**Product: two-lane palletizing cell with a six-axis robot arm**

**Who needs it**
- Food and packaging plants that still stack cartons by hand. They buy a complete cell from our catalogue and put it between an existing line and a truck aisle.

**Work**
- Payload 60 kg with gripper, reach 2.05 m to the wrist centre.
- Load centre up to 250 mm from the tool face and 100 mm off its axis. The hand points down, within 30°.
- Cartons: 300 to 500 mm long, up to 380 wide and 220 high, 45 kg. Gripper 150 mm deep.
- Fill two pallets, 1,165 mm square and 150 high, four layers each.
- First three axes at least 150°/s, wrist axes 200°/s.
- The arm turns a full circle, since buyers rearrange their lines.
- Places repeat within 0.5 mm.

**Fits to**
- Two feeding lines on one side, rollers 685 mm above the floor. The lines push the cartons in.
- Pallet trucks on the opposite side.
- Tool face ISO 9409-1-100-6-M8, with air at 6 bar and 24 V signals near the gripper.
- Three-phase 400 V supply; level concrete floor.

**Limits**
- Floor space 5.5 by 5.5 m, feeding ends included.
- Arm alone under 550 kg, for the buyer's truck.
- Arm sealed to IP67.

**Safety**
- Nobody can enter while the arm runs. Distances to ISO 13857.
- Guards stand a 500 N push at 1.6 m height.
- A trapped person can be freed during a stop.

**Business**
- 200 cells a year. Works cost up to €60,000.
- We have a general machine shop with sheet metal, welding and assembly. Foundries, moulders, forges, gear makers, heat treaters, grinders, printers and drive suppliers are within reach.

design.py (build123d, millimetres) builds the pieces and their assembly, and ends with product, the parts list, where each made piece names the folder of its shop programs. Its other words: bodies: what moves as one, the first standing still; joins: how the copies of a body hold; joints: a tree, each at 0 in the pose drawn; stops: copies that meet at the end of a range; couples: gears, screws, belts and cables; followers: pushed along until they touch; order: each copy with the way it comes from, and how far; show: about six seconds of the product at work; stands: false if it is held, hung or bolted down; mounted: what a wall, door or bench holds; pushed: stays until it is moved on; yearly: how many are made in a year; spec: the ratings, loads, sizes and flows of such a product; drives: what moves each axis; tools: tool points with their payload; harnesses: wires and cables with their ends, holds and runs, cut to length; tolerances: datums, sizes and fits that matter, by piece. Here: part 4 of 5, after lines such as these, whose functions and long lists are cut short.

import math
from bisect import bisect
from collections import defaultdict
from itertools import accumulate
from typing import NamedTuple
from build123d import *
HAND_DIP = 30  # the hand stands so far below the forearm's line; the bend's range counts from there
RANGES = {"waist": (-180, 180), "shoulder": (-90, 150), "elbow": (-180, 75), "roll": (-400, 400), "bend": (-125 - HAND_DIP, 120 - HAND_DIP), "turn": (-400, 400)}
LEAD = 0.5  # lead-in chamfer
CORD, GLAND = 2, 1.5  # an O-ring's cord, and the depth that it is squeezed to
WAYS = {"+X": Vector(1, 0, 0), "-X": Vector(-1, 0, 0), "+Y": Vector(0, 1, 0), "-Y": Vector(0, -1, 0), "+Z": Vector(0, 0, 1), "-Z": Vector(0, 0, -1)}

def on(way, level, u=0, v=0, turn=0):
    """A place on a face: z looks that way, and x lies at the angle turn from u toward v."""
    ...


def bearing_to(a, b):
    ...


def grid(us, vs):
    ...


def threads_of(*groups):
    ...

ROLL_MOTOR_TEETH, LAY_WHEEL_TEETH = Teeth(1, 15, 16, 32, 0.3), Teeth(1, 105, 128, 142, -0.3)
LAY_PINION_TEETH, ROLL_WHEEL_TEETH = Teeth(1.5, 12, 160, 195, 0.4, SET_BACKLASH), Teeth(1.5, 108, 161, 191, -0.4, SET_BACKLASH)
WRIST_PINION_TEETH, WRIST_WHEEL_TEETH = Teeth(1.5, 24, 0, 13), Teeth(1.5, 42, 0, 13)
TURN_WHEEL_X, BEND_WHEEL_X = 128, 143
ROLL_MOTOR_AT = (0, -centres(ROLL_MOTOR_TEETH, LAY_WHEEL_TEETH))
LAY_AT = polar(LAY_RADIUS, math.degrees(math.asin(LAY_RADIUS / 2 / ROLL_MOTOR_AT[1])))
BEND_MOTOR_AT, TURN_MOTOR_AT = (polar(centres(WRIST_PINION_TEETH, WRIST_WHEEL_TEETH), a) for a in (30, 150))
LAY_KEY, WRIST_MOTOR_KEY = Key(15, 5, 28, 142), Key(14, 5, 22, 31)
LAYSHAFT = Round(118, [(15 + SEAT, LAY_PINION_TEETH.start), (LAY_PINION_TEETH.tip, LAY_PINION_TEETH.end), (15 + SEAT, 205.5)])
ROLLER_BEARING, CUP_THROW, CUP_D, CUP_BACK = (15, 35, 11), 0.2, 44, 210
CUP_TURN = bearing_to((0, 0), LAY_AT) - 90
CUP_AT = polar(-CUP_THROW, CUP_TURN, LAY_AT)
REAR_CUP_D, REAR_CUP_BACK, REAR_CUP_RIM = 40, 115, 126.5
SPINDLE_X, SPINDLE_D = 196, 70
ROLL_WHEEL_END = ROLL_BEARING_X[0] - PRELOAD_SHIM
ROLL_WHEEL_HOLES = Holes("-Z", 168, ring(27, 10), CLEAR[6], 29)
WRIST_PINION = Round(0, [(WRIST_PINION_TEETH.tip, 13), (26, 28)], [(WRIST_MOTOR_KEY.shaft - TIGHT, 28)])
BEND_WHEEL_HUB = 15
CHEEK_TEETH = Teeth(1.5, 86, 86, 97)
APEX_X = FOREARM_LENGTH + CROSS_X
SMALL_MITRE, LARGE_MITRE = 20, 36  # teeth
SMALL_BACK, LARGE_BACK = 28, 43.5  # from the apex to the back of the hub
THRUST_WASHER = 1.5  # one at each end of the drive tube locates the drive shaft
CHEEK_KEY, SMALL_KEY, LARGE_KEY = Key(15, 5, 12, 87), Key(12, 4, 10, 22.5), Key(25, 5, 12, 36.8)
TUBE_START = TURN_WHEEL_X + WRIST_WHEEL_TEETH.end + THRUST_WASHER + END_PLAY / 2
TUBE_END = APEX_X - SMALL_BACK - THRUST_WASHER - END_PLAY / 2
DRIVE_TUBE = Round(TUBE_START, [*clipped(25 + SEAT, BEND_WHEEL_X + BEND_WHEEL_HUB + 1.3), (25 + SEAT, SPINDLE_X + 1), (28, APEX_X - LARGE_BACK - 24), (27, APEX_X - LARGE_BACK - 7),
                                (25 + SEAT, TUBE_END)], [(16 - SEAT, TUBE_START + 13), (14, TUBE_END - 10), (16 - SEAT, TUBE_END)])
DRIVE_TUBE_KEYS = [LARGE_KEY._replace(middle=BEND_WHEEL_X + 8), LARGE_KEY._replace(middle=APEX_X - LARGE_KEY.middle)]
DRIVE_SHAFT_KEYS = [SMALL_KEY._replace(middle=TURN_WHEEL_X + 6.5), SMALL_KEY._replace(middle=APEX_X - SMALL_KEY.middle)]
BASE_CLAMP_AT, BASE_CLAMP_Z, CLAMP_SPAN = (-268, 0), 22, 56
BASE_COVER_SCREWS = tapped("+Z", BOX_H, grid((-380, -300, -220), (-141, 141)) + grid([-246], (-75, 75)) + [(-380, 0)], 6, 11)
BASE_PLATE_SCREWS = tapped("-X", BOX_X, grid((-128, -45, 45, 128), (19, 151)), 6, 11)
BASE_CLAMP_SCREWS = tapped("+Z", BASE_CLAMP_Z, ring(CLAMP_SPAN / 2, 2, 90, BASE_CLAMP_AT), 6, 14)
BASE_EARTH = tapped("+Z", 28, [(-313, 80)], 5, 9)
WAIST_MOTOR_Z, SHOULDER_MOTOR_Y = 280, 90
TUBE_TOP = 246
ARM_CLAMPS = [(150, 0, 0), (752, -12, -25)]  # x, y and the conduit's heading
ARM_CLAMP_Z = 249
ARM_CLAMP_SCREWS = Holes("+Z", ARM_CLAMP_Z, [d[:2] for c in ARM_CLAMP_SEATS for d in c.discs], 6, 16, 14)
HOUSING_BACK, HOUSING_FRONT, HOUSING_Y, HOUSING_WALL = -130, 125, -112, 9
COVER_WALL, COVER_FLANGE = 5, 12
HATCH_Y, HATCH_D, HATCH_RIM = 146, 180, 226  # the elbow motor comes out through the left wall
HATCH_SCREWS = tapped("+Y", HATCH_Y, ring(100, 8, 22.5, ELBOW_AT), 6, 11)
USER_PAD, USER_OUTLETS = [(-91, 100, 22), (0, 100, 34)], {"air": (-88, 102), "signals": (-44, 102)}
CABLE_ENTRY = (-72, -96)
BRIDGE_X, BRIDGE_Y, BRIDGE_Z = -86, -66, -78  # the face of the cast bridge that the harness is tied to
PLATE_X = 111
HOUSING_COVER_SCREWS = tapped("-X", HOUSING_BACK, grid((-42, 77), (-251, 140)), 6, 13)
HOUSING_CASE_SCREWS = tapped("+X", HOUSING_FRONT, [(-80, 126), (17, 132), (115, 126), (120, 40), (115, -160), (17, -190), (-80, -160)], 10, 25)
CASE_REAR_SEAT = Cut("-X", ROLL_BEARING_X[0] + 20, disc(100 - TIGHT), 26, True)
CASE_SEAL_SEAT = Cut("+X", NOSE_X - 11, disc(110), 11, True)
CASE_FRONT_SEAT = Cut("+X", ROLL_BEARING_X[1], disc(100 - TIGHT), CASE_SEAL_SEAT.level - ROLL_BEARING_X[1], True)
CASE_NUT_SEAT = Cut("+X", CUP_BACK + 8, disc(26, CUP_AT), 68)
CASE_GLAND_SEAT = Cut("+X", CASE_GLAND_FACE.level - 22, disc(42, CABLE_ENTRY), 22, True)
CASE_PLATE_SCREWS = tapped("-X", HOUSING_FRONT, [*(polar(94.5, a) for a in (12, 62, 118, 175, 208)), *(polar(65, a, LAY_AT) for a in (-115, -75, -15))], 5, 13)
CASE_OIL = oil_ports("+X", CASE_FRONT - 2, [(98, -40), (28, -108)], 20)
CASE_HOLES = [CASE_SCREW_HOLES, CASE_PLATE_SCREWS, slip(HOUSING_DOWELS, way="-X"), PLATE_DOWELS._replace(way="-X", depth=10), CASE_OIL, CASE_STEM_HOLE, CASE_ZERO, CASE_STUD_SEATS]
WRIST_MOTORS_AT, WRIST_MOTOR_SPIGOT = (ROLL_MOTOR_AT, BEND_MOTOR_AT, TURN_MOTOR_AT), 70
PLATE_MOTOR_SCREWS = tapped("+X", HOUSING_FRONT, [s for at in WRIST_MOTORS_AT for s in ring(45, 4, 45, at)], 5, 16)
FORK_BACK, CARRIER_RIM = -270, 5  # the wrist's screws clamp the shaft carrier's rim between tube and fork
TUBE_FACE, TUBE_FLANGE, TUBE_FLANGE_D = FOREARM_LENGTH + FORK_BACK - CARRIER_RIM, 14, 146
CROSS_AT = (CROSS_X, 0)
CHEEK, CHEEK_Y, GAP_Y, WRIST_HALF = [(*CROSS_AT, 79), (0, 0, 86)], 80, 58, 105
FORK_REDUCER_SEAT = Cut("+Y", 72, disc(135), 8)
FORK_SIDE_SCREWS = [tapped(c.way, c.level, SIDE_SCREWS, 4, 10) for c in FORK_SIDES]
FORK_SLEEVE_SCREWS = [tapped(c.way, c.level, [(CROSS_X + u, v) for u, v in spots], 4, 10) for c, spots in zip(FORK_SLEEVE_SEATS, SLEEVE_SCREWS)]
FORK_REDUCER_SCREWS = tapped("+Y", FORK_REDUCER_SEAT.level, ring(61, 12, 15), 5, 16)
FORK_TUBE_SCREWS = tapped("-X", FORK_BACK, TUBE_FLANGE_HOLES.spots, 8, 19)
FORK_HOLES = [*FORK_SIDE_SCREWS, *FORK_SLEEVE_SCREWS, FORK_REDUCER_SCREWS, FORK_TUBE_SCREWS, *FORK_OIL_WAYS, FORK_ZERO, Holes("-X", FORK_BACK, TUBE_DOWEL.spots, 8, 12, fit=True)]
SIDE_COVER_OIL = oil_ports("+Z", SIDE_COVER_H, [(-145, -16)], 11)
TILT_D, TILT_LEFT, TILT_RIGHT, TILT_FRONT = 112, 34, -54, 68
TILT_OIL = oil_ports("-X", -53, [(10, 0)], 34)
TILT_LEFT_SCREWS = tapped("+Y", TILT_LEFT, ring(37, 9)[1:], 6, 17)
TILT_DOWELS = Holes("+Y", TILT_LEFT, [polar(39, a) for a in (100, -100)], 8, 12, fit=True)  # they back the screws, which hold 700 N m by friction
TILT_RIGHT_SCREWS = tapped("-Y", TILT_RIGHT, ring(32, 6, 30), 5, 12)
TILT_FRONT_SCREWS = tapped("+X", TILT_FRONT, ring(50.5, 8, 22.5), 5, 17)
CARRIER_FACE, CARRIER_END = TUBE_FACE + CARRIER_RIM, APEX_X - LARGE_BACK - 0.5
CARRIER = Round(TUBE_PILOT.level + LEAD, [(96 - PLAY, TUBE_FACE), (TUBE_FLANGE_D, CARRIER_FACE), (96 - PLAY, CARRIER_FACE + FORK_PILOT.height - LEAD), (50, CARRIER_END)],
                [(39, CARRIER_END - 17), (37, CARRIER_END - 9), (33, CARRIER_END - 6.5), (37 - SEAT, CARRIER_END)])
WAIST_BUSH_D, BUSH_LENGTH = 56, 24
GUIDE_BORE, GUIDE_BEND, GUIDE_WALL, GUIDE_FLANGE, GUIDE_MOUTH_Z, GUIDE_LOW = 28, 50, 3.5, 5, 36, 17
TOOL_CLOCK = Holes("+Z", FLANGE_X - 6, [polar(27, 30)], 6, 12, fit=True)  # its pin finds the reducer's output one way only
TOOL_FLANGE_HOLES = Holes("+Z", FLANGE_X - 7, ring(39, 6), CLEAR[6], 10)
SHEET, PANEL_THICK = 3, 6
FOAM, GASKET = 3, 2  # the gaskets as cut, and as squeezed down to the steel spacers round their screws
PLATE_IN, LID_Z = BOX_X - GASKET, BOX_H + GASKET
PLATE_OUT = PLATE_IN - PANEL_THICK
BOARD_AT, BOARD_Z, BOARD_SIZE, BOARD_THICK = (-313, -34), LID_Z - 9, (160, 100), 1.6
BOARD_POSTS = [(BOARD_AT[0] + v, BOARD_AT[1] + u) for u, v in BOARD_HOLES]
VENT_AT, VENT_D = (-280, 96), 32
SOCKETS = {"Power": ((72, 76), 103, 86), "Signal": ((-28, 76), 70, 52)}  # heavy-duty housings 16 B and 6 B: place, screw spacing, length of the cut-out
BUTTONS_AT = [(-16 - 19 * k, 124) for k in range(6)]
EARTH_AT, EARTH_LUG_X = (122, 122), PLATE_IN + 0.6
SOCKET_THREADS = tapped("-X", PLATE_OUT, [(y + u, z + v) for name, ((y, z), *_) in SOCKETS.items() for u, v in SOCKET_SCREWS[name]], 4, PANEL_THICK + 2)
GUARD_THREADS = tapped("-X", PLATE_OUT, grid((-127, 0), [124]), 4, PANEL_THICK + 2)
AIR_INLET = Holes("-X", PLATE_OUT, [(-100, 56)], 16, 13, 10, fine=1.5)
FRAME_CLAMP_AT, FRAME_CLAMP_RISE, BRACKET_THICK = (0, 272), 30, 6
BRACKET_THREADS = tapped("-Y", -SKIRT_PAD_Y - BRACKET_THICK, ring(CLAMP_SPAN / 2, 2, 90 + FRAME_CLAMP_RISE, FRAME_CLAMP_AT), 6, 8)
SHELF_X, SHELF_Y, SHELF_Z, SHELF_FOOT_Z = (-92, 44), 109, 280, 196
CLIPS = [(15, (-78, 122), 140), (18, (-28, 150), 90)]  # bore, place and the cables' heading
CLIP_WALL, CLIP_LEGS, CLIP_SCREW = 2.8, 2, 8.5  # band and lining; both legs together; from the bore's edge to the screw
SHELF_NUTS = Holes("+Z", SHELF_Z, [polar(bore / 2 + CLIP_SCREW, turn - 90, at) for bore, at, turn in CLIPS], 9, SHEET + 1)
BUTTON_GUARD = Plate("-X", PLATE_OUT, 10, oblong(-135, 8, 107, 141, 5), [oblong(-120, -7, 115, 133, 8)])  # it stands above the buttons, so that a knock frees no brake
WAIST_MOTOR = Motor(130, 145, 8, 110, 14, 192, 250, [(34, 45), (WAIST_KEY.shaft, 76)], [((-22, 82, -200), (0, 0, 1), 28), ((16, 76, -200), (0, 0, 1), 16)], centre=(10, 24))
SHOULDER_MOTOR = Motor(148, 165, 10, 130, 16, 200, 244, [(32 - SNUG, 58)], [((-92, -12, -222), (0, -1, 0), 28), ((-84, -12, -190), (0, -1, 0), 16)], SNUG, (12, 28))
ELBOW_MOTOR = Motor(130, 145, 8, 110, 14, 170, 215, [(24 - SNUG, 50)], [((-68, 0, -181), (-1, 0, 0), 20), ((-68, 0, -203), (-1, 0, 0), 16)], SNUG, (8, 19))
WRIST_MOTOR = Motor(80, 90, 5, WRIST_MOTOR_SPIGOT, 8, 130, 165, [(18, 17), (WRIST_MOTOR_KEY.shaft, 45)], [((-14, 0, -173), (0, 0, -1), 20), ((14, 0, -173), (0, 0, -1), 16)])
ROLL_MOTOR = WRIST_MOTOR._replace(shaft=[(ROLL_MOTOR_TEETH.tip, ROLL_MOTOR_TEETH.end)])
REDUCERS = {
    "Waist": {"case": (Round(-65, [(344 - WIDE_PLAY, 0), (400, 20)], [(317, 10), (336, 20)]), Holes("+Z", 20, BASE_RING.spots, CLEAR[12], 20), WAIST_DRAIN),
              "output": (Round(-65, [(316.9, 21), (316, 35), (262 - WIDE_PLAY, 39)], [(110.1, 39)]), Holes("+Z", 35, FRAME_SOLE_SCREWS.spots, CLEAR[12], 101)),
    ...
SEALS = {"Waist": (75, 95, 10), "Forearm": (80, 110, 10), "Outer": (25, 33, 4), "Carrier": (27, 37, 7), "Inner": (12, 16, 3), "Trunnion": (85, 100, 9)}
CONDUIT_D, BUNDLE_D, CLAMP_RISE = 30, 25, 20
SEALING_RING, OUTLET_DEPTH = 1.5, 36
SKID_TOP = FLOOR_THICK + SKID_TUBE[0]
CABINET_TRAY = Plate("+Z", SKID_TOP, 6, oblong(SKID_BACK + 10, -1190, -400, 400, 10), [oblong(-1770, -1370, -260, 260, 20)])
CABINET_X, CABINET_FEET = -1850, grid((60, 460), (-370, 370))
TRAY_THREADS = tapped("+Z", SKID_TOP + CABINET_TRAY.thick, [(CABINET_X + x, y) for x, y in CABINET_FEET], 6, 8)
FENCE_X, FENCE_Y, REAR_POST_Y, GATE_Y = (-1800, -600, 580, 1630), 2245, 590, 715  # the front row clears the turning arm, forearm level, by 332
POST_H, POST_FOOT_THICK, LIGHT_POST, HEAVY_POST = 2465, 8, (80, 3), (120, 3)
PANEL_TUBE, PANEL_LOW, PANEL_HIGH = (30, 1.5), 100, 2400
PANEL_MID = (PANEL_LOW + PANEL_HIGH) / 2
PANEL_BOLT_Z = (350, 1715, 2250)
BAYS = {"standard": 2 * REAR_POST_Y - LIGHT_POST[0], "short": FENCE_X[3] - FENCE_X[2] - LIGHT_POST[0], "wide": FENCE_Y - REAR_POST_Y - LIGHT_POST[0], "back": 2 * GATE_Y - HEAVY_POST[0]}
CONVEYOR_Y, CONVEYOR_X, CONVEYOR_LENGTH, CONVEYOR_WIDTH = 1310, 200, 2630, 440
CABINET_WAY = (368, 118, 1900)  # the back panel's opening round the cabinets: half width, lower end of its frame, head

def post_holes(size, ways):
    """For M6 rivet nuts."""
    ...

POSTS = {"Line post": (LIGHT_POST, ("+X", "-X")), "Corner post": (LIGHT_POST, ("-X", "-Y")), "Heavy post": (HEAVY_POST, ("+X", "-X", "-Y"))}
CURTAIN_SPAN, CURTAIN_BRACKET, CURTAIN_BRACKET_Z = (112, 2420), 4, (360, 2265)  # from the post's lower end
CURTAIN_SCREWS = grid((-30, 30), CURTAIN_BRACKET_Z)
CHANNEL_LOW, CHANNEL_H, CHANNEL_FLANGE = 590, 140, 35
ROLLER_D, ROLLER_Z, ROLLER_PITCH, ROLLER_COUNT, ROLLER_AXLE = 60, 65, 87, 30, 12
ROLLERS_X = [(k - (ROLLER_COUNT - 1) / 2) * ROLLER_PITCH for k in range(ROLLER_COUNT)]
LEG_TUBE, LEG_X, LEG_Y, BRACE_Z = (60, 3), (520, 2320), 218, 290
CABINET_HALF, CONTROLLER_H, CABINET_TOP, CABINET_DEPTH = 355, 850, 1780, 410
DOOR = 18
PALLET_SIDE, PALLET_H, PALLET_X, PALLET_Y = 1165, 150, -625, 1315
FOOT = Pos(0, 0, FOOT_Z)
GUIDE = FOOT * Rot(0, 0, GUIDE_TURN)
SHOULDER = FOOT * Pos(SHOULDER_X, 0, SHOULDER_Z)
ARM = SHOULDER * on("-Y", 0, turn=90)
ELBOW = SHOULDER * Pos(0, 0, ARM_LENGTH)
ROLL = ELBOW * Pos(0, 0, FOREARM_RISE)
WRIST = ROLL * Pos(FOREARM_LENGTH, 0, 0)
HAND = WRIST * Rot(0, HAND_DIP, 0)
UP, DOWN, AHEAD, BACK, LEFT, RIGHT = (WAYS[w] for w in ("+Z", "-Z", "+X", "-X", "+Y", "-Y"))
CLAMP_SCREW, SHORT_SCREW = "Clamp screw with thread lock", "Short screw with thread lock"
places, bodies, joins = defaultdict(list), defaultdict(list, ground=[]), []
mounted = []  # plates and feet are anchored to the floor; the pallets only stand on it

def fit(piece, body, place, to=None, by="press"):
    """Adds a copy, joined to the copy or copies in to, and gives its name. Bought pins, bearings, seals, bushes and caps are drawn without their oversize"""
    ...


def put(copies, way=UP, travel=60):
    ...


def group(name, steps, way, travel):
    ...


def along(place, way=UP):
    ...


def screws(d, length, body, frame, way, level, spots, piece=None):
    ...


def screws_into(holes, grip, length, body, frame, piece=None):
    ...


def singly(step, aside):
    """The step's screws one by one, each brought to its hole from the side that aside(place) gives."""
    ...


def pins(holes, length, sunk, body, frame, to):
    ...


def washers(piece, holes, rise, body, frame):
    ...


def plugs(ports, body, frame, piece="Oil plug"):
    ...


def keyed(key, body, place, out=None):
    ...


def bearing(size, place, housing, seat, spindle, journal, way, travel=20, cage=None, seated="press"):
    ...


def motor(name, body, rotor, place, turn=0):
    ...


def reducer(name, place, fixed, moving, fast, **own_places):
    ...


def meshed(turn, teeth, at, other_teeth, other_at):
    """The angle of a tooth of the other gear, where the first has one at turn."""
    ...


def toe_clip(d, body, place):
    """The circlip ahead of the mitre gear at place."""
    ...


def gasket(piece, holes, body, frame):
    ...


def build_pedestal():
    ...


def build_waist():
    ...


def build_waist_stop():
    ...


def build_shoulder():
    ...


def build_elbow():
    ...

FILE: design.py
def build_forearm():
    axial = lambda x=0, at=(0, 0), turn=0, way="+X": ROLL * on(way, x, *at, turn)
    case, tube = fit("Gear case", "upper arm", ROLL), fit("Forearm tube", "forearm", axial())
    wheel_turn = bearing_to((0, 0), LAY_AT)
    lay_turn = meshed(wheel_turn, ROLL_WHEEL_TEETH, (0, 0), LAY_PINION_TEETH, LAY_AT)
    wheel, lay, inner = axial(turn=wheel_turn), axial(0, LAY_AT, lay_turn), axial(turn=180)
    rear, front = axial(CASE_REAR_SEAT.level, way="-X"), axial(CASE_FRONT_SEAT.level)
    needles, apex = [axial(TUBE_START), axial(TUBE_END - 10)], axial(APEX_X, turn=180, way="-X")
    cup, rollers = fit("Eccentric cup", "upper arm", axial(0, CUP_AT, CUP_TURN)), axial(LAY_PINION_TEETH.end, LAY_AT)
    eccentric = [{"put": [cup]}, put(fit("Bearing NJ202 outer ring", "upper arm", rollers, cup), BACK, 20)]
    rear_cup = fit("Rear eccentric cup", "upper arm", axial(0, CUP_AT, CUP_TURN))
    motor_plate = [{"put": [fit("Motor plate", "upper arm", ROLL)]}, put(fit("Stem O-ring", "upper arm", axial(REAR_CUP_BACK - GLAND / 2, CUP_AT)), AHEAD, 20), put(rear_cup, AHEAD, 40),
                   put(fit("Washer M10", "upper arm", axial(PLATE_X, CUP_AT, way="-X")), BACK, 25), put(fit("Cup nut", "upper arm", axial(PLATE_X - 2, CUP_AT, way="-X")), BACK, 25)]
    roll_wheel = [{"put": [fit("Roll wheel", "forearm", wheel)]}, bearing("61805", axial(SPINDLE_X - 7), "forearm", "Roll wheel-1", "drive tube", "Drive tube-1", AHEAD)]
    carrier = [{"put": [fit("Shaft carrier", "forearm", axial())]}, bearing("61805", axial(APEX_X - LARGE_BACK - 7), "forearm", "Shaft carrier-1", "drive tube", "Drive tube-1", AHEAD),
               put(fit("Carrier shaft seal", "forearm", axial(CARRIER.inside[1][1] - SEALS["Carrier"][2], way="-X"), "Shaft carrier-1"), BACK, 100)]
    drive_tube = [{"put": [fit("Drive tube", "drive tube", axial())]}, put(fit("Inner shaft seal", "drive tube", axial(DRIVE_TUBE.inside[0][1]), "Drive tube-1"), BACK, 20),
                  *(put([fit("Needle bearing cup", "drive tube", p, "Drive tube-1"), fit("Needle bearing cage", body, p * Pos(0, 0, 0.5))], way, 15)
                    for p, body, way in zip(needles, ("drive shaft cage", "drive tube"), (BACK, AHEAD))),
                  *group("shaft carrier", carrier, AHEAD, 130), keyed(DRIVE_TUBE_KEYS[1], "drive tube", axial()),
                  put(fit("Large mitre gear", "drive tube", axial(APEX_X, way="-X"), "Drive tube-1"), AHEAD, 30)]
    drive_shaft = [{"put": [fit("Drive shaft", "drive shaft", inner)]}, keyed(DRIVE_SHAFT_KEYS[1], "drive shaft", inner),
                   put(fit("Small mitre gear", "drive shaft", apex, "Drive shaft-1"), AHEAD, 30), put(toe_clip(12, "drive shaft", apex), AHEAD, 20),
                   put(fit("Thrust washer", "drive tube", axial(TUBE_END)), BACK, 700)]
    layshaft = [{"put": [fit("Layshaft", "layshaft", lay)]}, put(fit("Bearing NJ202 inner ring", "layshaft", rollers, "Layshaft-1"), AHEAD, 20)]
    steps = [{"put": [case]}, put(fit("Taper bearing cup", "upper arm", rear, case), BACK, 110), put(fit("Taper bearing cup", "upper arm", front, case), AHEAD),
             put(fit("Stem O-ring", "upper arm", axial(CUP_BACK + GLAND / 2, CUP_AT)), BACK, 100),
             *group("eccentric cup", eccentric, BACK, 120), put(fit("Washer M10", "upper arm", axial(CASE_NUT_SEAT.level, CUP_AT)), AHEAD, 20),
             put(fit("Cup nut", "upper arm", axial(CASE_NUT_SEAT.level + 2, CUP_AT)), AHEAD, 20),
             put(fit("Taper bearing cone", "forearm", front, tube), AHEAD), put(fit("Forearm shaft seal", "upper arm", axial(CASE_SEAL_SEAT.level + SEALS["Forearm"][2]), case), AHEAD),
             put(tube, AHEAD, 100),  # a sleeve from behind backs the cone
             put(fit("Taper bearing cone", "forearm", rear, tube), BACK, 110), *group("layshaft", layshaft, BACK, 100),
             put(fit("Preload shim", "forearm", axial(ROLL_WHEEL_END)), BACK, 90), *group("roll wheel", roll_wheel, BACK, 90), screws(6, 40, "forearm", wheel, *ROLL_WHEEL_HOLES[:3]),
             *group("drive tube", drive_tube, AHEAD, 560),  # a sleeve through the empty seal bore backs the rear bearing's inner ring
             put(fit("Outer shaft seal", "forearm", axial(SPINDLE_X - 8), "Roll wheel-1"), BACK, 70),  # over a fitting sleeve that covers key seat and groove
             put(fit("Circlip 25", "drive tube", axial(BEND_WHEEL_X + BEND_WHEEL_HUB)), BACK, 40), keyed(DRIVE_TUBE_KEYS[0], "drive tube", axial(), BACK * 50),
             put(fit("Bend wheel", "drive tube", axial(BEND_WHEEL_X), "Drive tube-1"), BACK),
             *group("drive shaft", drive_shaft, AHEAD, 700), put(fit("Thrust washer", "drive tube", axial(TUBE_START - THRUST_WASHER)), BACK, 30), keyed(DRIVE_SHAFT_KEYS[0], "drive shaft", inner, BACK * 30),
             put(fit("Turn wheel", "drive shaft", axial(TURN_WHEEL_X, turn=180), "Drive shaft-1"), BACK), put(fit("Circlip 12", "drive shaft", axial(TURN_WHEEL_X, way="-X")), BACK, 20),
             keyed(LAY_KEY, "layshaft", lay, BACK * 50), put(fit("Lay wheel", "layshaft", lay, "Layshaft-1"), BACK),  # wheel and bearing go on warm, which spares the rollers
             bearing("6002", axial(LAYSHAFT.start, LAY_AT), "upper arm", rear_cup, "layshaft", "Layshaft-1", BACK, seated="glue"),
             pins(CASE_HOLES[3], 20, 8, "upper arm", ROLL, case), *group("motor plate", motor_plate, BACK, 60),
             screws_into(CASE_PLATE_SCREWS, HOUSING_FRONT - PLATE_X, 25, "upper arm", ROLL),
             put(motor("Roll", "upper arm", "roll rotor", WRIST_MOTOR_PLACES[0], meshed(lay_turn, LAY_WHEEL_TEETH, LAY_AT, ROLL_MOTOR_TEETH, ROLL_MOTOR_AT)), BACK)]
    pinion_end = TURN_WHEEL_X + WRIST_PINION.outside[-1][1]
    for k, (name, at, first, x, way, cages) in enumerate([("bend", BEND_MOTOR_AT, 0, pinion_end, "-X", ("bend motor cage", "upper arm")),
                                                          ("turn", TURN_MOTOR_AT, 180, TURN_WHEEL_X, "+X", ("turn motor cage", "turn motor second cage"))], 1):
        turn, place = meshed(first, WRIST_WHEEL_TEETH, (0, 0), WRIST_PINION_TEETH, at), WRIST_MOTOR_PLACES[k]
        unit = motor("Wrist", "upper arm", f"{name} rotor", place, turn) + [fit("Wrist motor balls", body, place * Pos(0, 0, z)) for body, z in zip(cages, (-17, -28))]
        steps += group(f"{name} motor", [{"put": unit}, put(fit("Wrist pinion", f"{name} rotor", axial(x, at, turn, way), f"Wrist motor rotor-{k}"), AHEAD)], BACK, 60)
    steps += [screws(5, 20, "upper arm", ROLL, "-X", PLATE_X - WRIST_MOTOR.flange, PLATE_MOTOR_SCREWS.spots), *plugs(CASE_OIL, "upper arm", ROLL)]
    return [*group("forearm", steps, AHEAD, 220), washers("Washer M10", HOUSING_CASE_SCREWS, 17, "upper arm", ROLL), screws_into(HOUSING_CASE_SCREWS, 19, 40, "upper arm", ROLL)]

def cross_shaft(name, piece, body, place, carrier, holder, size="Small", cage=None):
    """A bearing carrier with its two bearings, its shaft and its mitre gear."""
    out, copy = along(place), fit(piece, body, place)
    back, key = (SMALL_BACK, SMALL_KEY) if size == "Small" else (LARGE_BACK, LARGE_KEY)
    spindle = [{"put": [copy]}, bearing("6002", place * Pos(0, 0, 46), holder, carrier, body, copy, out, 60)]
    steps = [{"put": [carrier]}, *group(f"{name} shaft", spindle, -out, 70), bearing("6002", place * Pos(0, 0, 67), holder, carrier, body, copy, out, 40, cage),
             put(fit(f"{size} mitre shim", body, place * Pos(0, 0, back)), -out, 30), keyed(key, body, place),
             put(fit(f"{size} mitre gear", body, place, copy), -out, 30), put(toe_clip(key.shaft, body, place), -out, 20)]
    return group(name, steps, out, 90), copy


def cheek_gear(body, place, copy):
    out = along(place)
    return [keyed(CHEEK_KEY, body, place, out * 40), put(fit("Cheek gear", body, place, copy, "glue"), out, 40),
            put(fit("Circlip 15", body, place * Pos(0, 0, CHEEK_TEETH.end)), out, 20)]


def build_wrist():
    fork, tilt = fit("Wrist fork", "forearm", WRIST), fit("Tilt housing", "hand", HAND)
    bend_turn, cross_turn = 180 - 180 / LARGE_MITRE, 180 - 180 / SMALL_MITRE
    input_turn, pivot_turn = (meshed(t, CHEEK_TEETH, CROSS_AT, CHEEK_TEETH, (0, 0)) for t in (bend_turn, cross_turn))
    bend, cross = WRIST * on("+Y", 0, *CROSS_AT, bend_turn), WRIST * on("-Y", 0, *CROSS_AT, cross_turn)
    bend_input, pivot = WRIST * on("+Y", 0, turn=input_turn), WRIST * on("-Y", 0, turn=pivot_turn)
    turn_input, flange = HAND * on("+X", 0, turn=180 / SMALL_MITRE - pivot_turn - HAND_DIP), HAND * on("+X", 0, turn=90)
    out = along(flange)
    nose = [{"put": reducer("Turn", flange * Pos(0, 0, TILT_FRONT), "hand", "flange", "turn input", input=turn_input)}, keyed(SMALL_KEY, "turn input", turn_input),
            put(fit("Small mitre gear", "turn input", turn_input, "Turn reducer input-1", "glue"), -out, 30), put(toe_clip(12, "turn input", turn_input), -out, 20)]
    hand = [{"put": [tilt]}, pins(TILT_DOWELS, 20, 10, "hand", HAND, tilt), *plugs(TILT_OIL, "hand", HAND), *group("turn reducer", nose, out, 70), screws_into(TILT_FRONT_SCREWS, 45, 60, "hand", HAND),
            put(fit("Tool flange", "flange", flange), out), pins(TOOL_CLOCK, 16, 17, "flange", flange, "Tool flange-1"), screws(6, 20, "flange", flange, *TOOL_FLANGE_HOLES[:3])]
    trunnion, pivot_shaft = cross_shaft("trunnion", "Turn cross shaft", "pivot shaft", pivot, fit("Trunnion", "hand", HAND * on("-Y", 0)), "hand")
    left, bend_shaft = cross_shaft("left sleeve", "Bend cross shaft", "bend cross shaft", bend, fit("Bend sleeve", "forearm", WRIST * on("+Y", 0, *CROSS_AT)), "forearm", "Large")
    right, turn_shaft = cross_shaft("right sleeve", "Turn cross shaft", "turn cross shaft", cross, fit("Bearing sleeve", "forearm", WRIST * on("-Y", 0, *CROSS_AT)), "forearm", cage="cross shaft cage")
    steps = [{"put": [fork]}, pins(FORK_HOLES[-1], 26, 10, "forearm", WRIST, fork), *group("hand", hand, AHEAD, 160),
             put(reducer("Bend", WRIST * on("-Y", FORK_REDUCER_SEAT.level), "forearm", "hand", "bend input", input=bend_input, output=HAND * on("-Y", FORK_REDUCER_SEAT.level)), LEFT, 80),
             screws_into(FORK_REDUCER_SCREWS, 8, 20, "forearm", WRIST), screws_into(TILT_LEFT_SCREWS, 40, 55, "hand", HAND),
             *trunnion, screws_into(TILT_RIGHT_SCREWS, 16, 25, "hand", HAND), put(fit("Trunnion shaft seal", "forearm", WRIST * on("+Y", -GAP_Y - LEAD), fork), RIGHT, 50),
             bearing("61816", WRIST * on("-Y", -68), "forearm", fork, "hand", "Trunnion-1", RIGHT, 40),
             *left, *right, *(screws_into(h, 4, 12, "forearm", WRIST) for h in FORK_SLEEVE_SCREWS),
             *cheek_gear("bend cross shaft", bend, bend_shaft), *cheek_gear("bend input", bend_input, "Bend reducer input-1"),
             *cheek_gear("turn cross shaft", cross, turn_shaft), *cheek_gear("pivot shaft", pivot, pivot_shaft)]
    for holes in FORK_SIDE_SCREWS:
        cover = WRIST * on(holes.way, holes.level)
        steps += [put(fit("Wrist cover", "forearm", cover), WAYS[holes.way]), screws_into(holes, 12, 20, "forearm", WRIST), *plugs(SIDE_COVER_OIL, "forearm", cover, "Wrist oil plug")]
    return [put(fit("Carrier O-ring", "forearm", ROLL * on("+X", CARRIER_FACE - GLAND / 2)), AHEAD, 150), *group("wrist", steps, AHEAD, 150),
            *singly(screws_into(FORK_TUBE_SCREWS, CARRIER_RIM + TUBE_FLANGE, 35, "forearm", WRIST), lambda p: p.position - (ROLL * Pos(TUBE_FACE - TUBE_FLANGE, 0)).position)]


def fasten_harness():
    """The harness comes with both potted bushes on it. Its lower tail, still without its housings, is drawn down the cable tube and through the guide, and is coiled by turning
    the waist, whose stop isn't fitted yet; its upper plugs are led into the elbow housing. Then the bushes are pushed home and the clamps closed."""
    return [put(fit("Waist cable bush", "frame", FOOT * Pos(0, 0, TUBE_TOP - BUSH_LENGTH), "Cable tube-1"), UP, BUSH_LENGTH + 1),
            put(fit("Conduit bush", "upper arm", ROLL * on("+X", CASE_GLAND_SEAT.level, *CABLE_ENTRY), "Gear case-1"), AHEAD),
            put(fit("Bundle clamp", "ground", BASE_CLAMP), UP, 160), screws_into(BASE_CLAMP_SCREWS, 4, 16, "ground", FOOT, CLAMP_SCREW),
            put([fit(f"P-clip {bore}", "frame", place) for (bore, *_), place in zip(CLIPS, CLIP_PLACES)], UP, 25), screws(6, 16, "frame", FOOT, "+Z", SHELF_Z + CLIP_LEGS, SHELF_NUTS.spots, CLAMP_SCREW),
            put(fit("Conduit clamp", "frame", FRAME_CLAMP), RIGHT), screws_into(BRACKET_THREADS, 4, 10, "frame", FOOT, SHORT_SCREW),
            put([fit("Conduit clamp", "lower arm", p) for p in ARM_CLAMP_PLACES], RIGHT), screws_into(ARM_CLAMP_SCREWS, 4, 16, "lower arm", ARM, CLAMP_SCREW)]


def build_base_fittings():
    cover, panel = fit("Base cover", "ground", FOOT), fit("Connector plate", "ground", FOOT)
    sockets = [put([fit(f"{name} socket {role}", "ground", FOOT * on("-X", PLATE_OUT, *at)) for role in ("housing", "insert")], BACK) for name, (at, *_) in SOCKETS.items()]
    rear = [{"put": [panel]}, *sockets, screws_into(SOCKET_THREADS, 4, 10, "ground", FOOT), put(fit("Air bulkhead", "ground", INLET_PLACE), BACK),
            put([fit("Brake release button", "ground", FOOT * on("-X", PLATE_OUT, *s)) for s in BUTTONS_AT], BACK),
            put(fit("Button guard", "ground", FOOT), BACK), screws_into(GUARD_THREADS, BUTTON_GUARD.thick, 16, "ground", FOOT),
            put([fit("Panel nut", "ground", FOOT * on("+X", PLATE_IN, *s)) for s in BUTTONS_AT], AHEAD),
            put(fit("Earth lock washer", "ground", FOOT * on("+X", PLATE_IN, *EARTH_AT)), AHEAD), screws(5, 8, "ground", FOOT, "+X", EARTH_LUG_X + 1, [EARTH_AT], "Earth screw")]
    lid = [{"put": [cover]}, put([fit("Standoff", "ground", FOOT * on("-Z", LID_Z + SHEET, *s), cover) for s in BOARD_POSTS]),
           put(fit("Vent cap", "ground", FOOT * on("+Z", LID_Z + SHEET, *VENT_AT))), put(fit("Vent nut", "ground", FOOT * on("-Z", LID_Z, *VENT_AT)), DOWN),
           put(fit("Measurement board", "ground", BOARD_PLACE), DOWN), screws(3, 6, "ground", FOOT, "-Z", BOARD_Z - BOARD_THICK, BOARD_POSTS)]
    return [put(fit("Earth lock washer", "ground", FOOT * on("+Z", BASE_EARTH.level, *BASE_EARTH.spots[0])), UP, 150), screws_into(BASE_EARTH, 1.6, 8, "ground", FOOT, "Earth screw"),
            *gasket("Connector gasket", BASE_PLATE_SCREWS, "ground", FOOT), *group("connector plate", rear, BACK, 60),
            screws_into(BASE_PLATE_SCREWS, GASKET + PANEL_THICK, 16, "ground", FOOT, "Plate screw"),
            *gasket("Base cover gasket", BASE_COVER_SCREWS, "ground", FOOT), *group("base cover", lid, UP, 60), screws_into(BASE_COVER_SCREWS, GASKET + SHEET, 12, "ground", FOOT, "Cover screw"),
            put(fit("Motor hatch", "upper arm", ROLL), LEFT), screws_into(HATCH_SCREWS, SHEET, 12, "upper arm", ROLL, "Cover screw"),
            *gasket("Rear cover gasket", HOUSING_COVER_SCREWS, "upper arm", ROLL), put(fit("Rear cover", "upper arm", ROLL * Pos(-GASKET, 0)), BACK, 120),
            screws_into(HOUSING_COVER_SCREWS, GASKET + COVER_FLANGE, 25, "upper arm", ROLL)]


def build_cabinets():
    stack = Pos(CABINET_X, 0, SKID_TOP + CABINET_TRAY.thick)
    front = lambda y, z, proud=DOOR: stack * on("-X", -proud, y, z)
    parts = [("Control cabinet", stack), ("Controller door", stack), ("Controller panel", front(287, 480, 0)), ("Door handle", front(185, 430)),
             *(("Door hinge", front(-338, z)) for z in (230, 640)), ("Main switch", front(287, 735)), ("Emergency stop", front(287, 650)), ("Emergency stop", front(-100, 985, DOOR + 2)),
             ("Stop collar", front(-100, 985)), *(("Cabinet button", front(y, 995)) for y in (135, 60, -15)), *(("Cabinet lock", front(287, z)) for z in (570, 430, 360, 995, 1545)),
             ("Cabinet lamp", front(20, 1545)), *(("Panel socket", front(287, z)) for z in (270, 200)),
             *(("Controller plinth", stack * Pos(0, side * (CABINET_HALF + 2))) for side in (1, -1)),
             ("Screen bezel", front(20, 1275)), ("Touch screen", front(20, 1275, DOOR + 6)), ("Beacon foot", stack * Pos(205, 0, CABINET_TOP)), ("Beacon lamp", stack * Pos(205, 0, CABINET_TOP + 90))]
    return [put([fit(piece, "ground", place) for piece, place in parts]), screws_into(TRAY_THREADS, 4, 10, "ground", Pos(), SHORT_SCREW)]


def build_conveyor(y):
    steps, legs = [], []
    for x in LEG_X:
        feet = [fit("Conveyor foot", "ground", Pos(x, y + s * LEG_Y)) for s in (1, -1)]
        legs.append([fit("Conveyor leg", "ground", Pos(x, y + s * LEG_Y, POST_FOOT_THICK), foot, "weld") for s, foot in zip((1, -1), feet)])
        steps += [put(feet), put(legs[-1]), put(fit("Conveyor brace", "ground", on("+Y", y - LEG_Y + LEG_TUBE[0] / 2, x, BRACE_Z), legs[-1], "weld"), AHEAD, 80)]
        mounted.extend(feet)
    bed = Pos(CONVEYOR_X + CONVEYOR_LENGTH / 2, y, CHANNEL_LOW)
    left, right = (fit("Conveyor channel", "ground", bed * Rot(0, 0, 180 * k) * Pos(0, CONVEYOR_WIDTH / 2), [pair[k] for pair in legs], "weld") for k in (0, 1))
    return [*steps, put(left), put([fit("Conveyor roller", "ground", bed * on("+Y", 0, x, ROLLER_Z)) for x in ROLLERS_X], RIGHT, 20), put(right, RIGHT, 60)]


def build_fence():
    steps, side = [], PANEL_TUBE[0]
    posts = [*(("Heavy post", FENCE_X[0], y, turn) for y, turn in ((-FENCE_Y, 0), (FENCE_Y, 180), (-GATE_Y, 180), (GATE_Y, 0))),
             *(("Line post", x, y, 0) for x, y in grid(FENCE_X[1:3], (-FENCE_Y, FENCE_Y))), *(("Line post", FENCE_X[3], y, 90) for y in (-REAR_POST_Y, REAR_POST_Y)),
             ("Corner post", FENCE_X[3], FENCE_Y, 0), ("Corner post", FENCE_X[3], -FENCE_Y, -90)]
    feet = [fit("Heavy post foot" if piece == "Heavy post" else "Light post foot", "ground", Pos(x, y)) for piece, x, y, _ in posts]
    tubes = [fit(piece, "ground", on("+Z", POST_FOOT_THICK, x, y, turn), foot, "weld") for (piece, x, y, turn), foot in zip(posts, feet)]
    mounted.extend(feet)
    steps += [put(feet), put(tubes), put([fit("Post cap", "ground", Pos(x, y, POST_H), tube) for (piece, x, y, _), tube in zip(posts, tubes) if piece != "Heavy post"])]
    for (piece, x, y, turn), tube in zip(posts, tubes):
        place = on("+Z", POST_FOOT_THICK, x, y, turn)
        for holes in post_holes(*POSTS[piece]):
            steps.append(put([fit("Rivet nut", "ground", place * on(holes.way, holes.level, *s), tube, "crimp") for s in holes.spots], along(place, WAYS[holes.way]), 20))
        if piece == "Heavy post":
            lane, face = along(place, LEFT), HEAVY_POST[0] / 2
            steps += [put([fit("Rivet nut", "ground", place * on("+Y", face, *s), tube, "crimp") for s in CURTAIN_SCREWS], lane, 20), put(fit("Light curtain", "ground", place), lane),
                      screws(6, 16, "ground", place, "+Y", face + CURTAIN_BRACKET, CURTAIN_SCREWS, "Panel screw with thread lock")]
    bays = [(bay, x - (LIGHT_POST[0] + BAYS[bay]) / 2, y, turn) for y, turn in ((FENCE_Y, 0), (-FENCE_Y, 180)) for bay, x in zip(("standard", "standard", "short"), FENCE_X[1:])]
    bays += [("standard", FENCE_X[3], 0, -90), *(("wide", FENCE_X[3], s * (FENCE_Y + REAR_POST_Y) / 2, s * 90) for s in (1, -1)), ("back", FENCE_X[0], 0, 90)]
    for k, (bay, x, y, turn) in enumerate(bays, 1):
        place, half = on("+Z", 0, x, y, turn), BAYS[bay] / 2
        stiles = [fit("Panel stile", "ground", place * Rot(0, 0, a) * Pos(half - side / 2, 0, PANEL_LOW)) for a in (180, 0)]
        levels = (CABINET_WAY[2] + side / 2,) if bay == "back" else (PANEL_LOW + side / 2, PANEL_MID)
        rails = [fit(f"{bay.title()} rail", "ground", place * on("+X", side - half, 0, z), stiles, "weld") for z in (*levels, PANEL_HIGH - side / 2)]
        out = along(place, LEFT)
        panel = [{"put": stiles[:1]}, put(rails, out), put(stiles[1], out)]
        if bay == "back":
            reach, sill, _ = CABINET_WAY
            jambs = [fit("Cabinet stile", "ground", place * Pos(s * (reach + side / 2), 0, sill), rails[0], "weld") for s in (-1, 1)]
            sills = [fit("Cabinet sill", "ground", place * on("+X", start, 0, sill + side / 2), [stile, jamb], "weld")
                     for start, stile, jamb in zip((side - half, reach + side), stiles, jambs)]
            panel += [put(jambs, out), put(sills, out)]
            rails = rails + sills
        if k == 2:
            panel.append(put(fit("Sign panel", "ground", place * Pos(0, 8, PANEL_MID + side / 2), rails[1:], "weld"), -out))
        panel.append(put(fit(f"{bay.title()} mesh", "ground", place * Pos(0, side / 2), rails, "weld"), out))
        steps += group(f"panel {k}", panel, out, 100)
        for way, s in (("+X", -1), ("-X", 1)):
            steps += singly({**screws(6, 16, "ground", place, way, s * (half - PANEL_TUBE[1]), grid([0], PANEL_BOLT_Z), "Panel screw with thread lock"), "travel": side + 18}, lambda _: out * -80)
    return steps


def build_pallets():
    pallets = [fit("Pallet", "ground", Pos(PALLET_X, s * PALLET_Y)) for s in (-1, 1)]
    mounted.extend(pallets)
    return [put(pallets), put(fit("Carton stack", "ground", Pos(PALLET_X, PALLET_Y, PALLET_H), pallets[1], "rests"))]


BASE_CLAMP = FOOT * on("+Z", BASE_CLAMP_Z, *BASE_CLAMP_AT)
FRAME_CLAMP = FOOT * on("-Y", BRACKET_THREADS.level, *FRAME_CLAMP_AT, FRAME_CLAMP_RISE)
ARM_CLAMP_PLACES = [ARM * on("+Z", ARM_CLAMP_Z, *clamp) for clamp in ARM_CLAMPS]
CLIP_PLACES = [FOOT * on("+Z", SHELF_Z, *at, turn) for _, at, turn in CLIPS]
BOARD_PLACE = FOOT * on("-Z", BOARD_Z, *BOARD_AT, 90)
SHOULDER_MOTOR_PLACE = SHOULDER * on("-Y", SHOULDER_MOTOR_Y)
ELBOW_MOTOR_PLACE = ELBOW * on("-Y", HOUSING_Y - REDUCERS["Elbow"]["case"][0].start)
WRIST_MOTOR_PLACES = [ROLL * on("+X", PLATE_X, *at) for at in WRIST_MOTORS_AT]
INLET_PLACE = FOOT * on("-X", PLATE_OUT, *AIR_INLET.spots[0])
OUTLET_PLACES = {use: ROLL * on("+Y", HATCH_Y, *at) for use, at in USER_OUTLETS.items()}

order = [*build_pedestal(), *build_waist(), *build_shoulder(), *build_elbow(), *build_forearm(), *build_wrist(), *fasten_harness(), *build_waist_stop(), *build_base_fittings(),
         *build_cabinets(), *build_fence(), *(step for s in (1, -1) for step in build_conveyor(s * CONVEYOR_Y)), *build_pallets()]


# ---------------------------------------------------------------- wiring
# The controller's mains lead, its two floor cables to the sockets in the base and the light curtains' leads are laid on site
# The controller holds the main switch, the fuses and each motor's overload watch.
# Power socket: six three-phase outputs of the controller's drive unit, 400 V: 19 A for the shoulder on 4 mm2, 10 and 8 A for waist and elbow on 1.5 and 1.25 mm2, 3 A for each
#   wrist motor on 0.75 mm2, three times that for seconds; each motor, the base and the connector plate have an earth wire of their own.
#   Inside the castings and the conduit, where the harness flexes, the motor leads are single wires. Those of waist and shoulder leave the frame as jacketed, screened
#   cables, which the glands of their plugs grip and seal; the screens are earthed in the plugs, and glued shrink boots seal the jackets' inner ends.
#   At 1.15 to 1.3 N m an amp, the motors make under 320 V at their axes' full speed.
# Brakes: 24 V, 4.5 A in all, fused at 5 A, from the controller's brake relay through the resting contact of each release button to its motor, where a varistor lies across
#   the coil. A pressed button feeds its brake from the steady 24 V instead, backed by a battery and fused at 2 A, so that a trapped person can be freed during a stop.
#   Either emergency stop or a broken light curtain opens the controller's two motor contactors and the brake relay.
# Signal socket: 24 V, 0.2 A and RS-485 for the measurement board, which makes 12 V and 3.3 V and reads each resolver through three screened pairs; all screens meet
#   on the board, and are earthed by its screws and at the socket. A screened cable of eight cores, 24 V 1 A, and an air hose run to the elbow housing for a gripper.

MOTOR_AMPS = dict(zip(RANGES, (10, 19, 8, 3, 3, 3)))
MOTOR_MM2 = dict(zip(RANGES, (1.5, 4, 1.25, 0.75, 0.75, 0.75)))
MOTOR_PLUGS = dict(zip(RANGES, ("M17 7", "M23 8", *["Mini-Fit 2x3"] * 4)))
BRAKE_AMPS = dict(zip(RANGES, (0.9, 1.2, 0.9, 0.5, 0.5, 0.5)))
MOTOR_WIRES = {"U": "black", "V": "brown", "W": "grey", "PE": "green-yellow"}
MOTOR_CABLE_D = {"waist": 10, "shoulder": 13}
PAIR_COLOURS = ("white", "green", "grey", "brown", "yellow", "pink", "screen")
USER_COLOURS = ("white", "brown", "green", "yellow", "grey", "pink", "blue", "red", "screen")
SERIAL_NETS = ("+24V", "GND", "RS485_A", "RS485_B", "SCREEN")
INSERT_X = PLATE_OUT + 12


def resolver_nets(axis):
    """By pin; the two leads of a winding are a twisted pair."""
    return [f"{winding}_{lead}" for lead in "PN" for winding in (f"EXC{1 + (axis > 3)}", f"SIN{axis}", f"COS{axis}")] + ["SCREEN"]


def spot(frame, x=0, y=0, z=0):
    return [round(c, 2) for c in (frame * Pos(x, y, z)).position]


def heading(frame, way):
    return [round(c, 3) for c in along(frame, Vector(way))]


def clamped(copy, place, rise=CLAMP_RISE):
    return {"by": copy, "after": copy, "at": spot(place, z=rise), "along": heading(place, AHEAD)}


def breakout(frame, at, way):
    return {"at": spot(frame, *at), "along": heading(frame, way)}


def insert_end(name, count, across, first=1):
    """Crimp contacts, in columns of four; they click into the insert once the harness is in."""
    y, z = SOCKETS[name][0]
    return {"on": f"{name} socket insert-1", "by": "ferrule", "at": spot(FOOT, INSERT_X, y + sum(across) / len(across), z), "out": list(AHEAD), "fitted_in_place": True,
            "pins": {str(n): spot(FOOT, INSERT_X, y + u, z + v) for n, (u, v) in enumerate(grid(across, range(-9, 10, 6))[:count], first)}}


def inner_end(copy, by, place):
    return {"on": copy, "by": by, "at": spot(place, z=-OUTLET_DEPTH), "out": heading(place, DOWN), "row": heading(place, AHEAD)}


def release_plug(mates, out):
    return {"by": "Micro-Fit 2x4", "mates": mates, "at": spot(FOOT, -300, -92, 72), "out": list(out), "row": list(UP), "body": "ground"}


ends = {"power": insert_end("Power", 34, range(-27, 28, 6)), "user": insert_end("Signal", 9, (-15, -9, -3), 9),
        "release": {**release_plug("Brake release.arm", LEFT), "fitted_in_place": True},
        "outlet": inner_end("User socket-1", "JST PHD 2x5", OUTLET_PLACES["signals"]),
        "air in": inner_end("Air bulkhead-2", "fitting", INLET_PLACE), "air out": inner_end("Air bulkhead-1", "fitting", OUTLET_PLACES["air"]),
        "earth": {"on": "Earth lock washer-1", "by": "ring M5", "at": spot(FOOT, EARTH_LUG_X, *EARTH_AT), "out": list(RIGHT), "row": list(AHEAD)},
        "bond": {"on": "Earth lock washer-2", "by": "ring M5", "at": spot(FOOT, *BASE_EARTH.spots[0], BASE_EARTH.level + 0.6), "out": list(RIGHT), "row": list(UP)},
        "jacket1": {"by": "strip", "body": "frame", **breakout(FOOT, (-28, 50, 291), (-0.41, 0.91, 0))},
        "jacket2": {"by": "strip", "body": "frame", **breakout(FOOT, (-12, 58, 292), (-0.34, 0.94, 0))}}
wires = [["PE", f"power.{pin}", f"{end}.1", "1.5 mm2 green-yellow flex"] for pin, end in ((31, "earth"), (34, "bond"))]
cables = [{"kind": "PU hose 8x5.5", "d": 8, "from": "air in", "to": "air out"},
          {"kind": "8x0.25 screened robot cable", "d": 6.8, "from": "user", "to": "outlet",
           "cores": [["SCREEN" if colour == "screen" else f"USER{n}", str(8 + n), str(n), colour, int(colour != "screen")] for n, colour in enumerate(USER_COLOURS, 1)]}]
release_ends, release_wires = {"arm": release_plug("Arm.release", RIGHT)}, []
wires += [["BRAKE_RELAY", "power.32", "release.7", "0.5 mm2 orange PTFE flex 600 V", sum(BRAKE_AMPS.values())], ["BRAKE_24V", "power.33", "release.8", "0.5 mm2 violet PTFE flex 600 V", 1.2]]
motors = [("Waist", 1, WAIST_MOTOR), ("Shoulder", 1, SHOULDER_MOTOR), ("Elbow", 1, ELBOW_MOTOR), ("Roll", 1, ROLL_MOTOR), ("Wrist", 1, WRIST_MOTOR), ("Wrist", 2, WRIST_MOTOR)]
for n, (axis, (name, copy, kind)) in enumerate(zip(RANGES, motors), 1):
    place = places[f"{name} motor case"][copy - 1]
    for end, plug, (mouth, way, _) in zip(("motor", "resolver"), (MOTOR_PLUGS[axis], "M12 8" if n < 3 else "Micro-Fit 2x4"), kind.sockets):
        ends[f"{end}{n}"] = {"on": f"{name} motor brake and resolver-{copy}", "by": plug, "at": spot(place, *mouth), "out": heading(place, way), "row": heading(place, AHEAD if n < 3 else LEFT),
                             "keyed": "axis number on a sleeve, and the lead's length"}
    ends[f"board{n}"] = {"board": "Measurement board-1", "ref": f"J{n}", "keyed": "axis number on a sleeve and on the board", "fitted_in_place": True}
    release_ends[f"button{n}"] = {"on": f"Brake release button-{n}", "by": "solder", "at": spot(FOOT, PLATE_OUT + 26, *BUTTONS_AT[n - 1]), "out": list(AHEAD), "row": list(LEFT), "pitch": 3}
    leads = [(net if net == "PE" else f"{net}{n}", f"power.{5 * (n - 1) + pin}", MOTOR_MM2[axis], colour, 0 if net == "PE" else MOTOR_AMPS[axis])
             for pin, (net, colour) in enumerate(MOTOR_WIRES.items(), 1)]
    leads += [(f"BRAKE{n}", f"release.{n}", 0.5, "red", BRAKE_AMPS[axis]), ("BRAKE_0V", f"power.{5 * n}", 0.5, "blue", BRAKE_AMPS[axis])]
    far = f"jacket{n}" if axis in MOTOR_CABLE_D else f"motor{n}"
    wires += [[net, source, f"{far}.{pin}", f"{mm2} mm2 {colour} PTFE flex 600 V", amps] for pin, (net, source, mm2, colour, amps) in enumerate(leads, 1)]
    if axis in MOTOR_CABLE_D:
        cores = [[net, str(pin), str(pin), f"{colour} {mm2} mm2", amps] for pin, (net, _, mm2, colour, amps) in enumerate(leads, 1)]
        cables.append({"kind": f"4x{MOTOR_MM2[axis]}+2x0.5 screened PUR servo cable 600 V", "d": MOTOR_CABLE_D[axis], "from": far, "to": f"motor{n}", "cores": [*cores, ["PE", "4", "7", "screen 1.5 mm2", 0]]})
    release_wires += [[f"BRAKE{n}", f"button{n}.2", f"arm.{n}", "0.5 mm2 red PTFE flex", BRAKE_AMPS[axis]],
                      ["BRAKE_RELAY", f"button{n - 1}.1" if n > 1 else "arm.7", f"button{n}.1", "0.5 mm2 orange PTFE flex", sum([*BRAKE_AMPS.values()][n - 1:])],
                      ["BRAKE_24V", f"button{n - 1}.3" if n > 1 else "arm.8", f"button{n}.3", "0.5 mm2 violet PTFE flex", 1.2]]
    cables.append({"kind": "3x2x0.14 screened robot cable", "d": 5.5, "from": f"board{n}", "to": f"resolver{n}",
                   "cores": [[net, str(pin), str(pin), colour, 0.02] for pin, (net, colour) in enumerate(zip(resolver_nets(n), PAIR_COLOURS), 1)]})

holds = {"box": breakout(BASE_CLAMP, (-30, 0, CLAMP_RISE), AHEAD), "base": clamped("Bundle clamp-1", BASE_CLAMP),
         "guide": {"by": "Cable guide-1", **breakout(GUIDE, (GUIDE_BEND, 0, GUIDE_MOUTH_Z), BACK)},
         "waist": {"by": "Waist cable bush-1", "after": "Waist cable bush-1", "at": spot(FOOT, z=TUBE_TOP - BUSH_LENGTH / 2), "along": list(UP)},
         "neck": breakout(FOOT, (-30, -41, 298), (-0.57, -0.78, 0.25)),
         **{f"clip{n}": clamped(f"P-clip {bore}-1", place, bore / 2 + CLIP_WALL) for n, ((bore, *_), place) in enumerate(zip(CLIPS, CLIP_PLACES), 1)},
         "frame": clamped("Conduit clamp-1", FRAME_CLAMP), "low": clamped("Conduit clamp-2", ARM_CLAMP_PLACES[0]), "high": clamped("Conduit clamp-3", ARM_CLAMP_PLACES[1]),
         "entry": {"by": "Conduit bush-1", "after": "Conduit bush-1", "at": spot(ROLL, CASE_GLAND_SEAT.level + 12, *CABLE_ENTRY), "along": list(BACK)},
         "strap": {"tie": "Elbow housing-1", **breakout(ROLL, (BRIDGE_X, BRIDGE_Y + 11, BRIDGE_Z), BACK)},
         "room": breakout(ROLL, (-124, -49, BRIDGE_Z), (-0.95, 0.3, 0))}


def covered(cover, *via):
    return {"via": list(via), "cover": cover}


CONDUIT = "conduit 23"
COIL = [(-190, 15), (-120, 60), (-45, 100), (30, 135), (115, 125), (175, 70), (175, -10), (125, -75), (45, -90), (-20, -40), (-30, 40), (20, 95), (95, 90)]
runs = [covered("ties", "power", 135, "box"), ["earth", 190, spot(FOOT, -360, 90, 112), "box"], ["bond", 78, "box"], ["release", 100, "box", 30, "base"],
        ["user", 115, "box"], ["air in", 145, "box"],
        *([f"board{n}", length, "box"] for n, length in enumerate((165, 150, 140, 132, 126, 126), 1)),
        covered("braid", "base", 1300, *(spot(FOOT, *at, 30) for at in COIL), *(spot(GUIDE, *at, GUIDE_MOUTH_Z) for at in ((100, 90), (112, 45), (93, 13))),
                "guide", 229, spot(GUIDE, 13, 0, 50), spot(FOOT, 0, 0, 100), "waist"), covered("shrink", "waist", 91, "neck"),
        covered("shrink", "waist", 94, "jacket1", 89, "clip1"), ["clip1", 225, spot(FOOT, -160, 126, 337), "motor1"], ["clip1", 220, "resolver1"],
        covered("shrink", "waist", 96, "jacket2", 94, "clip2"), ["clip2", 275, "motor2"], ["clip2", 270, "resolver2"],
        covered(CONDUIT, "neck", 370, spot(FOOT, -122, -112, 284), spot(FOOT, -125, -200, 264), "frame"),
        covered(CONDUIT, "frame", 450, spot(FOOT, 105, -235, 358), spot(FOOT, 163, -275, 485), "low"),
        covered(CONDUIT, "low", 634, spot(ARM, 262, 0, 238), spot(ARM, 355, 0, 211), spot(ARM, 450, 0, 238), spot(ARM, 570, 5, 270), "high"),
        covered(CONDUIT, "high", 700, spot(ELBOW, 135, -260, -70), spot(ELBOW, 245, -205, 0), spot(ELBOW, 285, -115, 60), "entry"),
        covered("braid", "entry", 290, "strap", 39, "room"), ["room", 335, spot(ROLL, -130, 20, 70), "outlet"], ["room", 320, spot(ROLL, -140, 0, 70), "air out"],
        *(covered("sleeve", "room", length, f"motor{n}") for n, length in zip(range(3, 7), (235, 125, 195, 165))),
        *(["room", length, f"resolver{n}"] for n, length in zip(range(3, 7), (255, 170, 220, 190)))]
harnesses = [{"name": "Arm", "after": "@wrist", "ends": ends, "holds": holds, "runs": runs, "wires": wires, "cables": cables},
             {"name": "Brake release", "after": "Panel nut-6", "ends": release_ends, "holds": {"buttons": breakout(FOOT, (-300, -100, 118), (0.8, -0.6, 0))}, "wires": release_wires,
              "runs": [["buttons", 60, "arm"], *([f"button{n}", length, "buttons"] for n, length in enumerate((120, 105, 95, 85, 80, 80), 1))]},
             {"name": "Serial link", "after": "@connector plate", "runs": [["signal", 142, "serial"]],
              "ends": {"signal": insert_end("Signal", 5, (6, 12)), "serial": {"board": "Measurement board-1", "ref": "J7"}},
              "cables": [{"kind": "2x2x0.25 screened cable", "d": 4.5, "from": "signal", "to": "serial",
                          "cores": [[net, str(pin), str(pin), colour, 0.2] for pin, (net, colour) in enumerate(zip(SERIAL_NETS, ("brown", "white", "green", "yellow", "screen")), 1)]}]}]

# ---------------------------------------------------------------- pieces

ORANGE, YELLOW, GREY, DARK, BLACK = "#e8621a paint", "#c3c31e paint", "#969ba0 paint", "#5c6066 paint", "black paint"
IRON, CAST_ALUMINIUM, ALUMINIUM, MILD, GEAR_STEEL, SHAFT_STEEL = "ductile iron", "aluminium A356", "aluminium 6061-T6", "mild steel S235", "case-hardening steel 16MnCr5", "alloy steel 42CrMo4"
pieces = {}


def made(material, finish, *names):
    for name, *holes in ([n] if isinstance(n, str) else n for n in names):
        pieces[name] = {"folder": name.lower().replace(" ", "_"), "material": material, "finish": finish, **({"threads": threads_of(*holes)} if holes else {})}


def bought(name, sold_as, material, finish, grams, **more):
    pieces[name] = {"bought": sold_as, "material": material, "finish": finish, "grams": grams, **more}


def male(d, pitch, start, end):
    return [{"male": True, "d": d, "pitch": pitch, "from": [0, 0, start], "to": [0, 0, end]}]


def female(*sizes):
    return [{**male(*sizes)[0], "male": False}]


made(IRON, ORANGE, "Base", "Turning frame", "Lower arm", "Forearm tube")
made(CAST_ALUMINIUM, ORANGE, "Elbow housing", "Rear cover", "Gear case", "Wrist fork", "Tilt housing")
made(ALUMINIUM, ORANGE, "Wrist cover", "Shaft carrier")
made(ALUMINIUM, "aluminium", "Motor plate", "Bearing sleeve", "Bend sleeve")
made(GEAR_STEEL, "steel", "Waist pinion", "Waist gear", "Layshaft", "Lay wheel", "Roll wheel", "Wrist pinion", "Bend wheel", "Turn wheel", "Cheek gear")
made(SHAFT_STEEL, "steel", "Drive tube", "Bend cross shaft", "Turn cross shaft")
made(SHAFT_STEEL, "nickel", "Tool flange")
made(SHAFT_STEEL, "blackened steel", "Eccentric cup", "Rear eccentric cup")
made("bearing steel 100Cr6", "steel", "Drive shaft")
made("steel C45", "blackened steel", "Cable tube", "Trunnion")
made(MILD, ORANGE, "Base cover", "Connector plate", "Clamp bracket", "Cable shelf")
made("structural steel S355", "zinc steel", "Stop lever")
made("structural steel S355", ORANGE, "Elbow stop")
made("aluminium 5052-H32", ORANGE, "Motor hatch")
made("aluminium 5052-H32", BLACK, "Button guard")
made("foam", "black rubber", "Base cover gasket", "Connector gasket", "Rear cover gasket")
made("PA12", "black plastic", "Cable guide")
made("PP", "black plastic", "Cable liner")
pieces["Cable liner"]["flexible"] = True
made("FR4", "green plastic", "Measurement board")
made(MILD, GREY, "Floor plate", "Skid shoe", "Cabinet tray", "Pedestal top", "Seat plate", "Pedestal wall", "Pedestal rib", "Skid rail", "Skid cross member")
made(MILD, "#80868c paint", "Conveyor channel", "Conveyor leg", "Conveyor brace", "Conveyor foot")
made(MILD, YELLOW, "Line post", "Corner post", "Heavy post", "Light post foot", "Heavy post foot")
made(MILD, BLACK, "Panel stile", "Standard rail", "Short rail", "Wide rail", "Back rail", "Cabinet stile", "Cabinet sill")
made("steel DC01", DARK, "Sign panel")

# name: watts, continuous N m at low speed, brake N m, grams, finish
MOTOR_RATINGS = {"Waist": (3500, 13, 16, 16000, "#a9adad paint"), "Shoulder": (5000, 22, 32, 22000, ORANGE), "Elbow": (2500, 10, 16, 12000, BLACK),
                 "Roll": (1100, 3.5, 4.5, 3800, BLACK), "Wrist": (1100, 3.5, 4.5, 3800, BLACK)}
for name, (watts, torque, brake, grams, finish) in MOTOR_RATINGS.items():
    sold_as = f"AC servo motor 400 V {watts} W, {torque} N m, up to 4500 rpm, with resolver and 24 V holding brake {brake} N m with varistor" + (", pinion shaft" if name == "Roll" else "")
    bought(f"{name} motor case", sold_as, "steel", finish, round(0.58 * grams))
    bought(f"{name} motor brake and resolver", sold_as, "steel", DARK, round(0.18 * grams))
    bought(f"{name} motor rotor", sold_as, "steel", "steel", round(0.24 * grams))
for name, _, kind in motors:
    if kind.centre:
        pieces[f"{name} motor rotor"]["threads"] = threads_of(*kind.centre_holes)
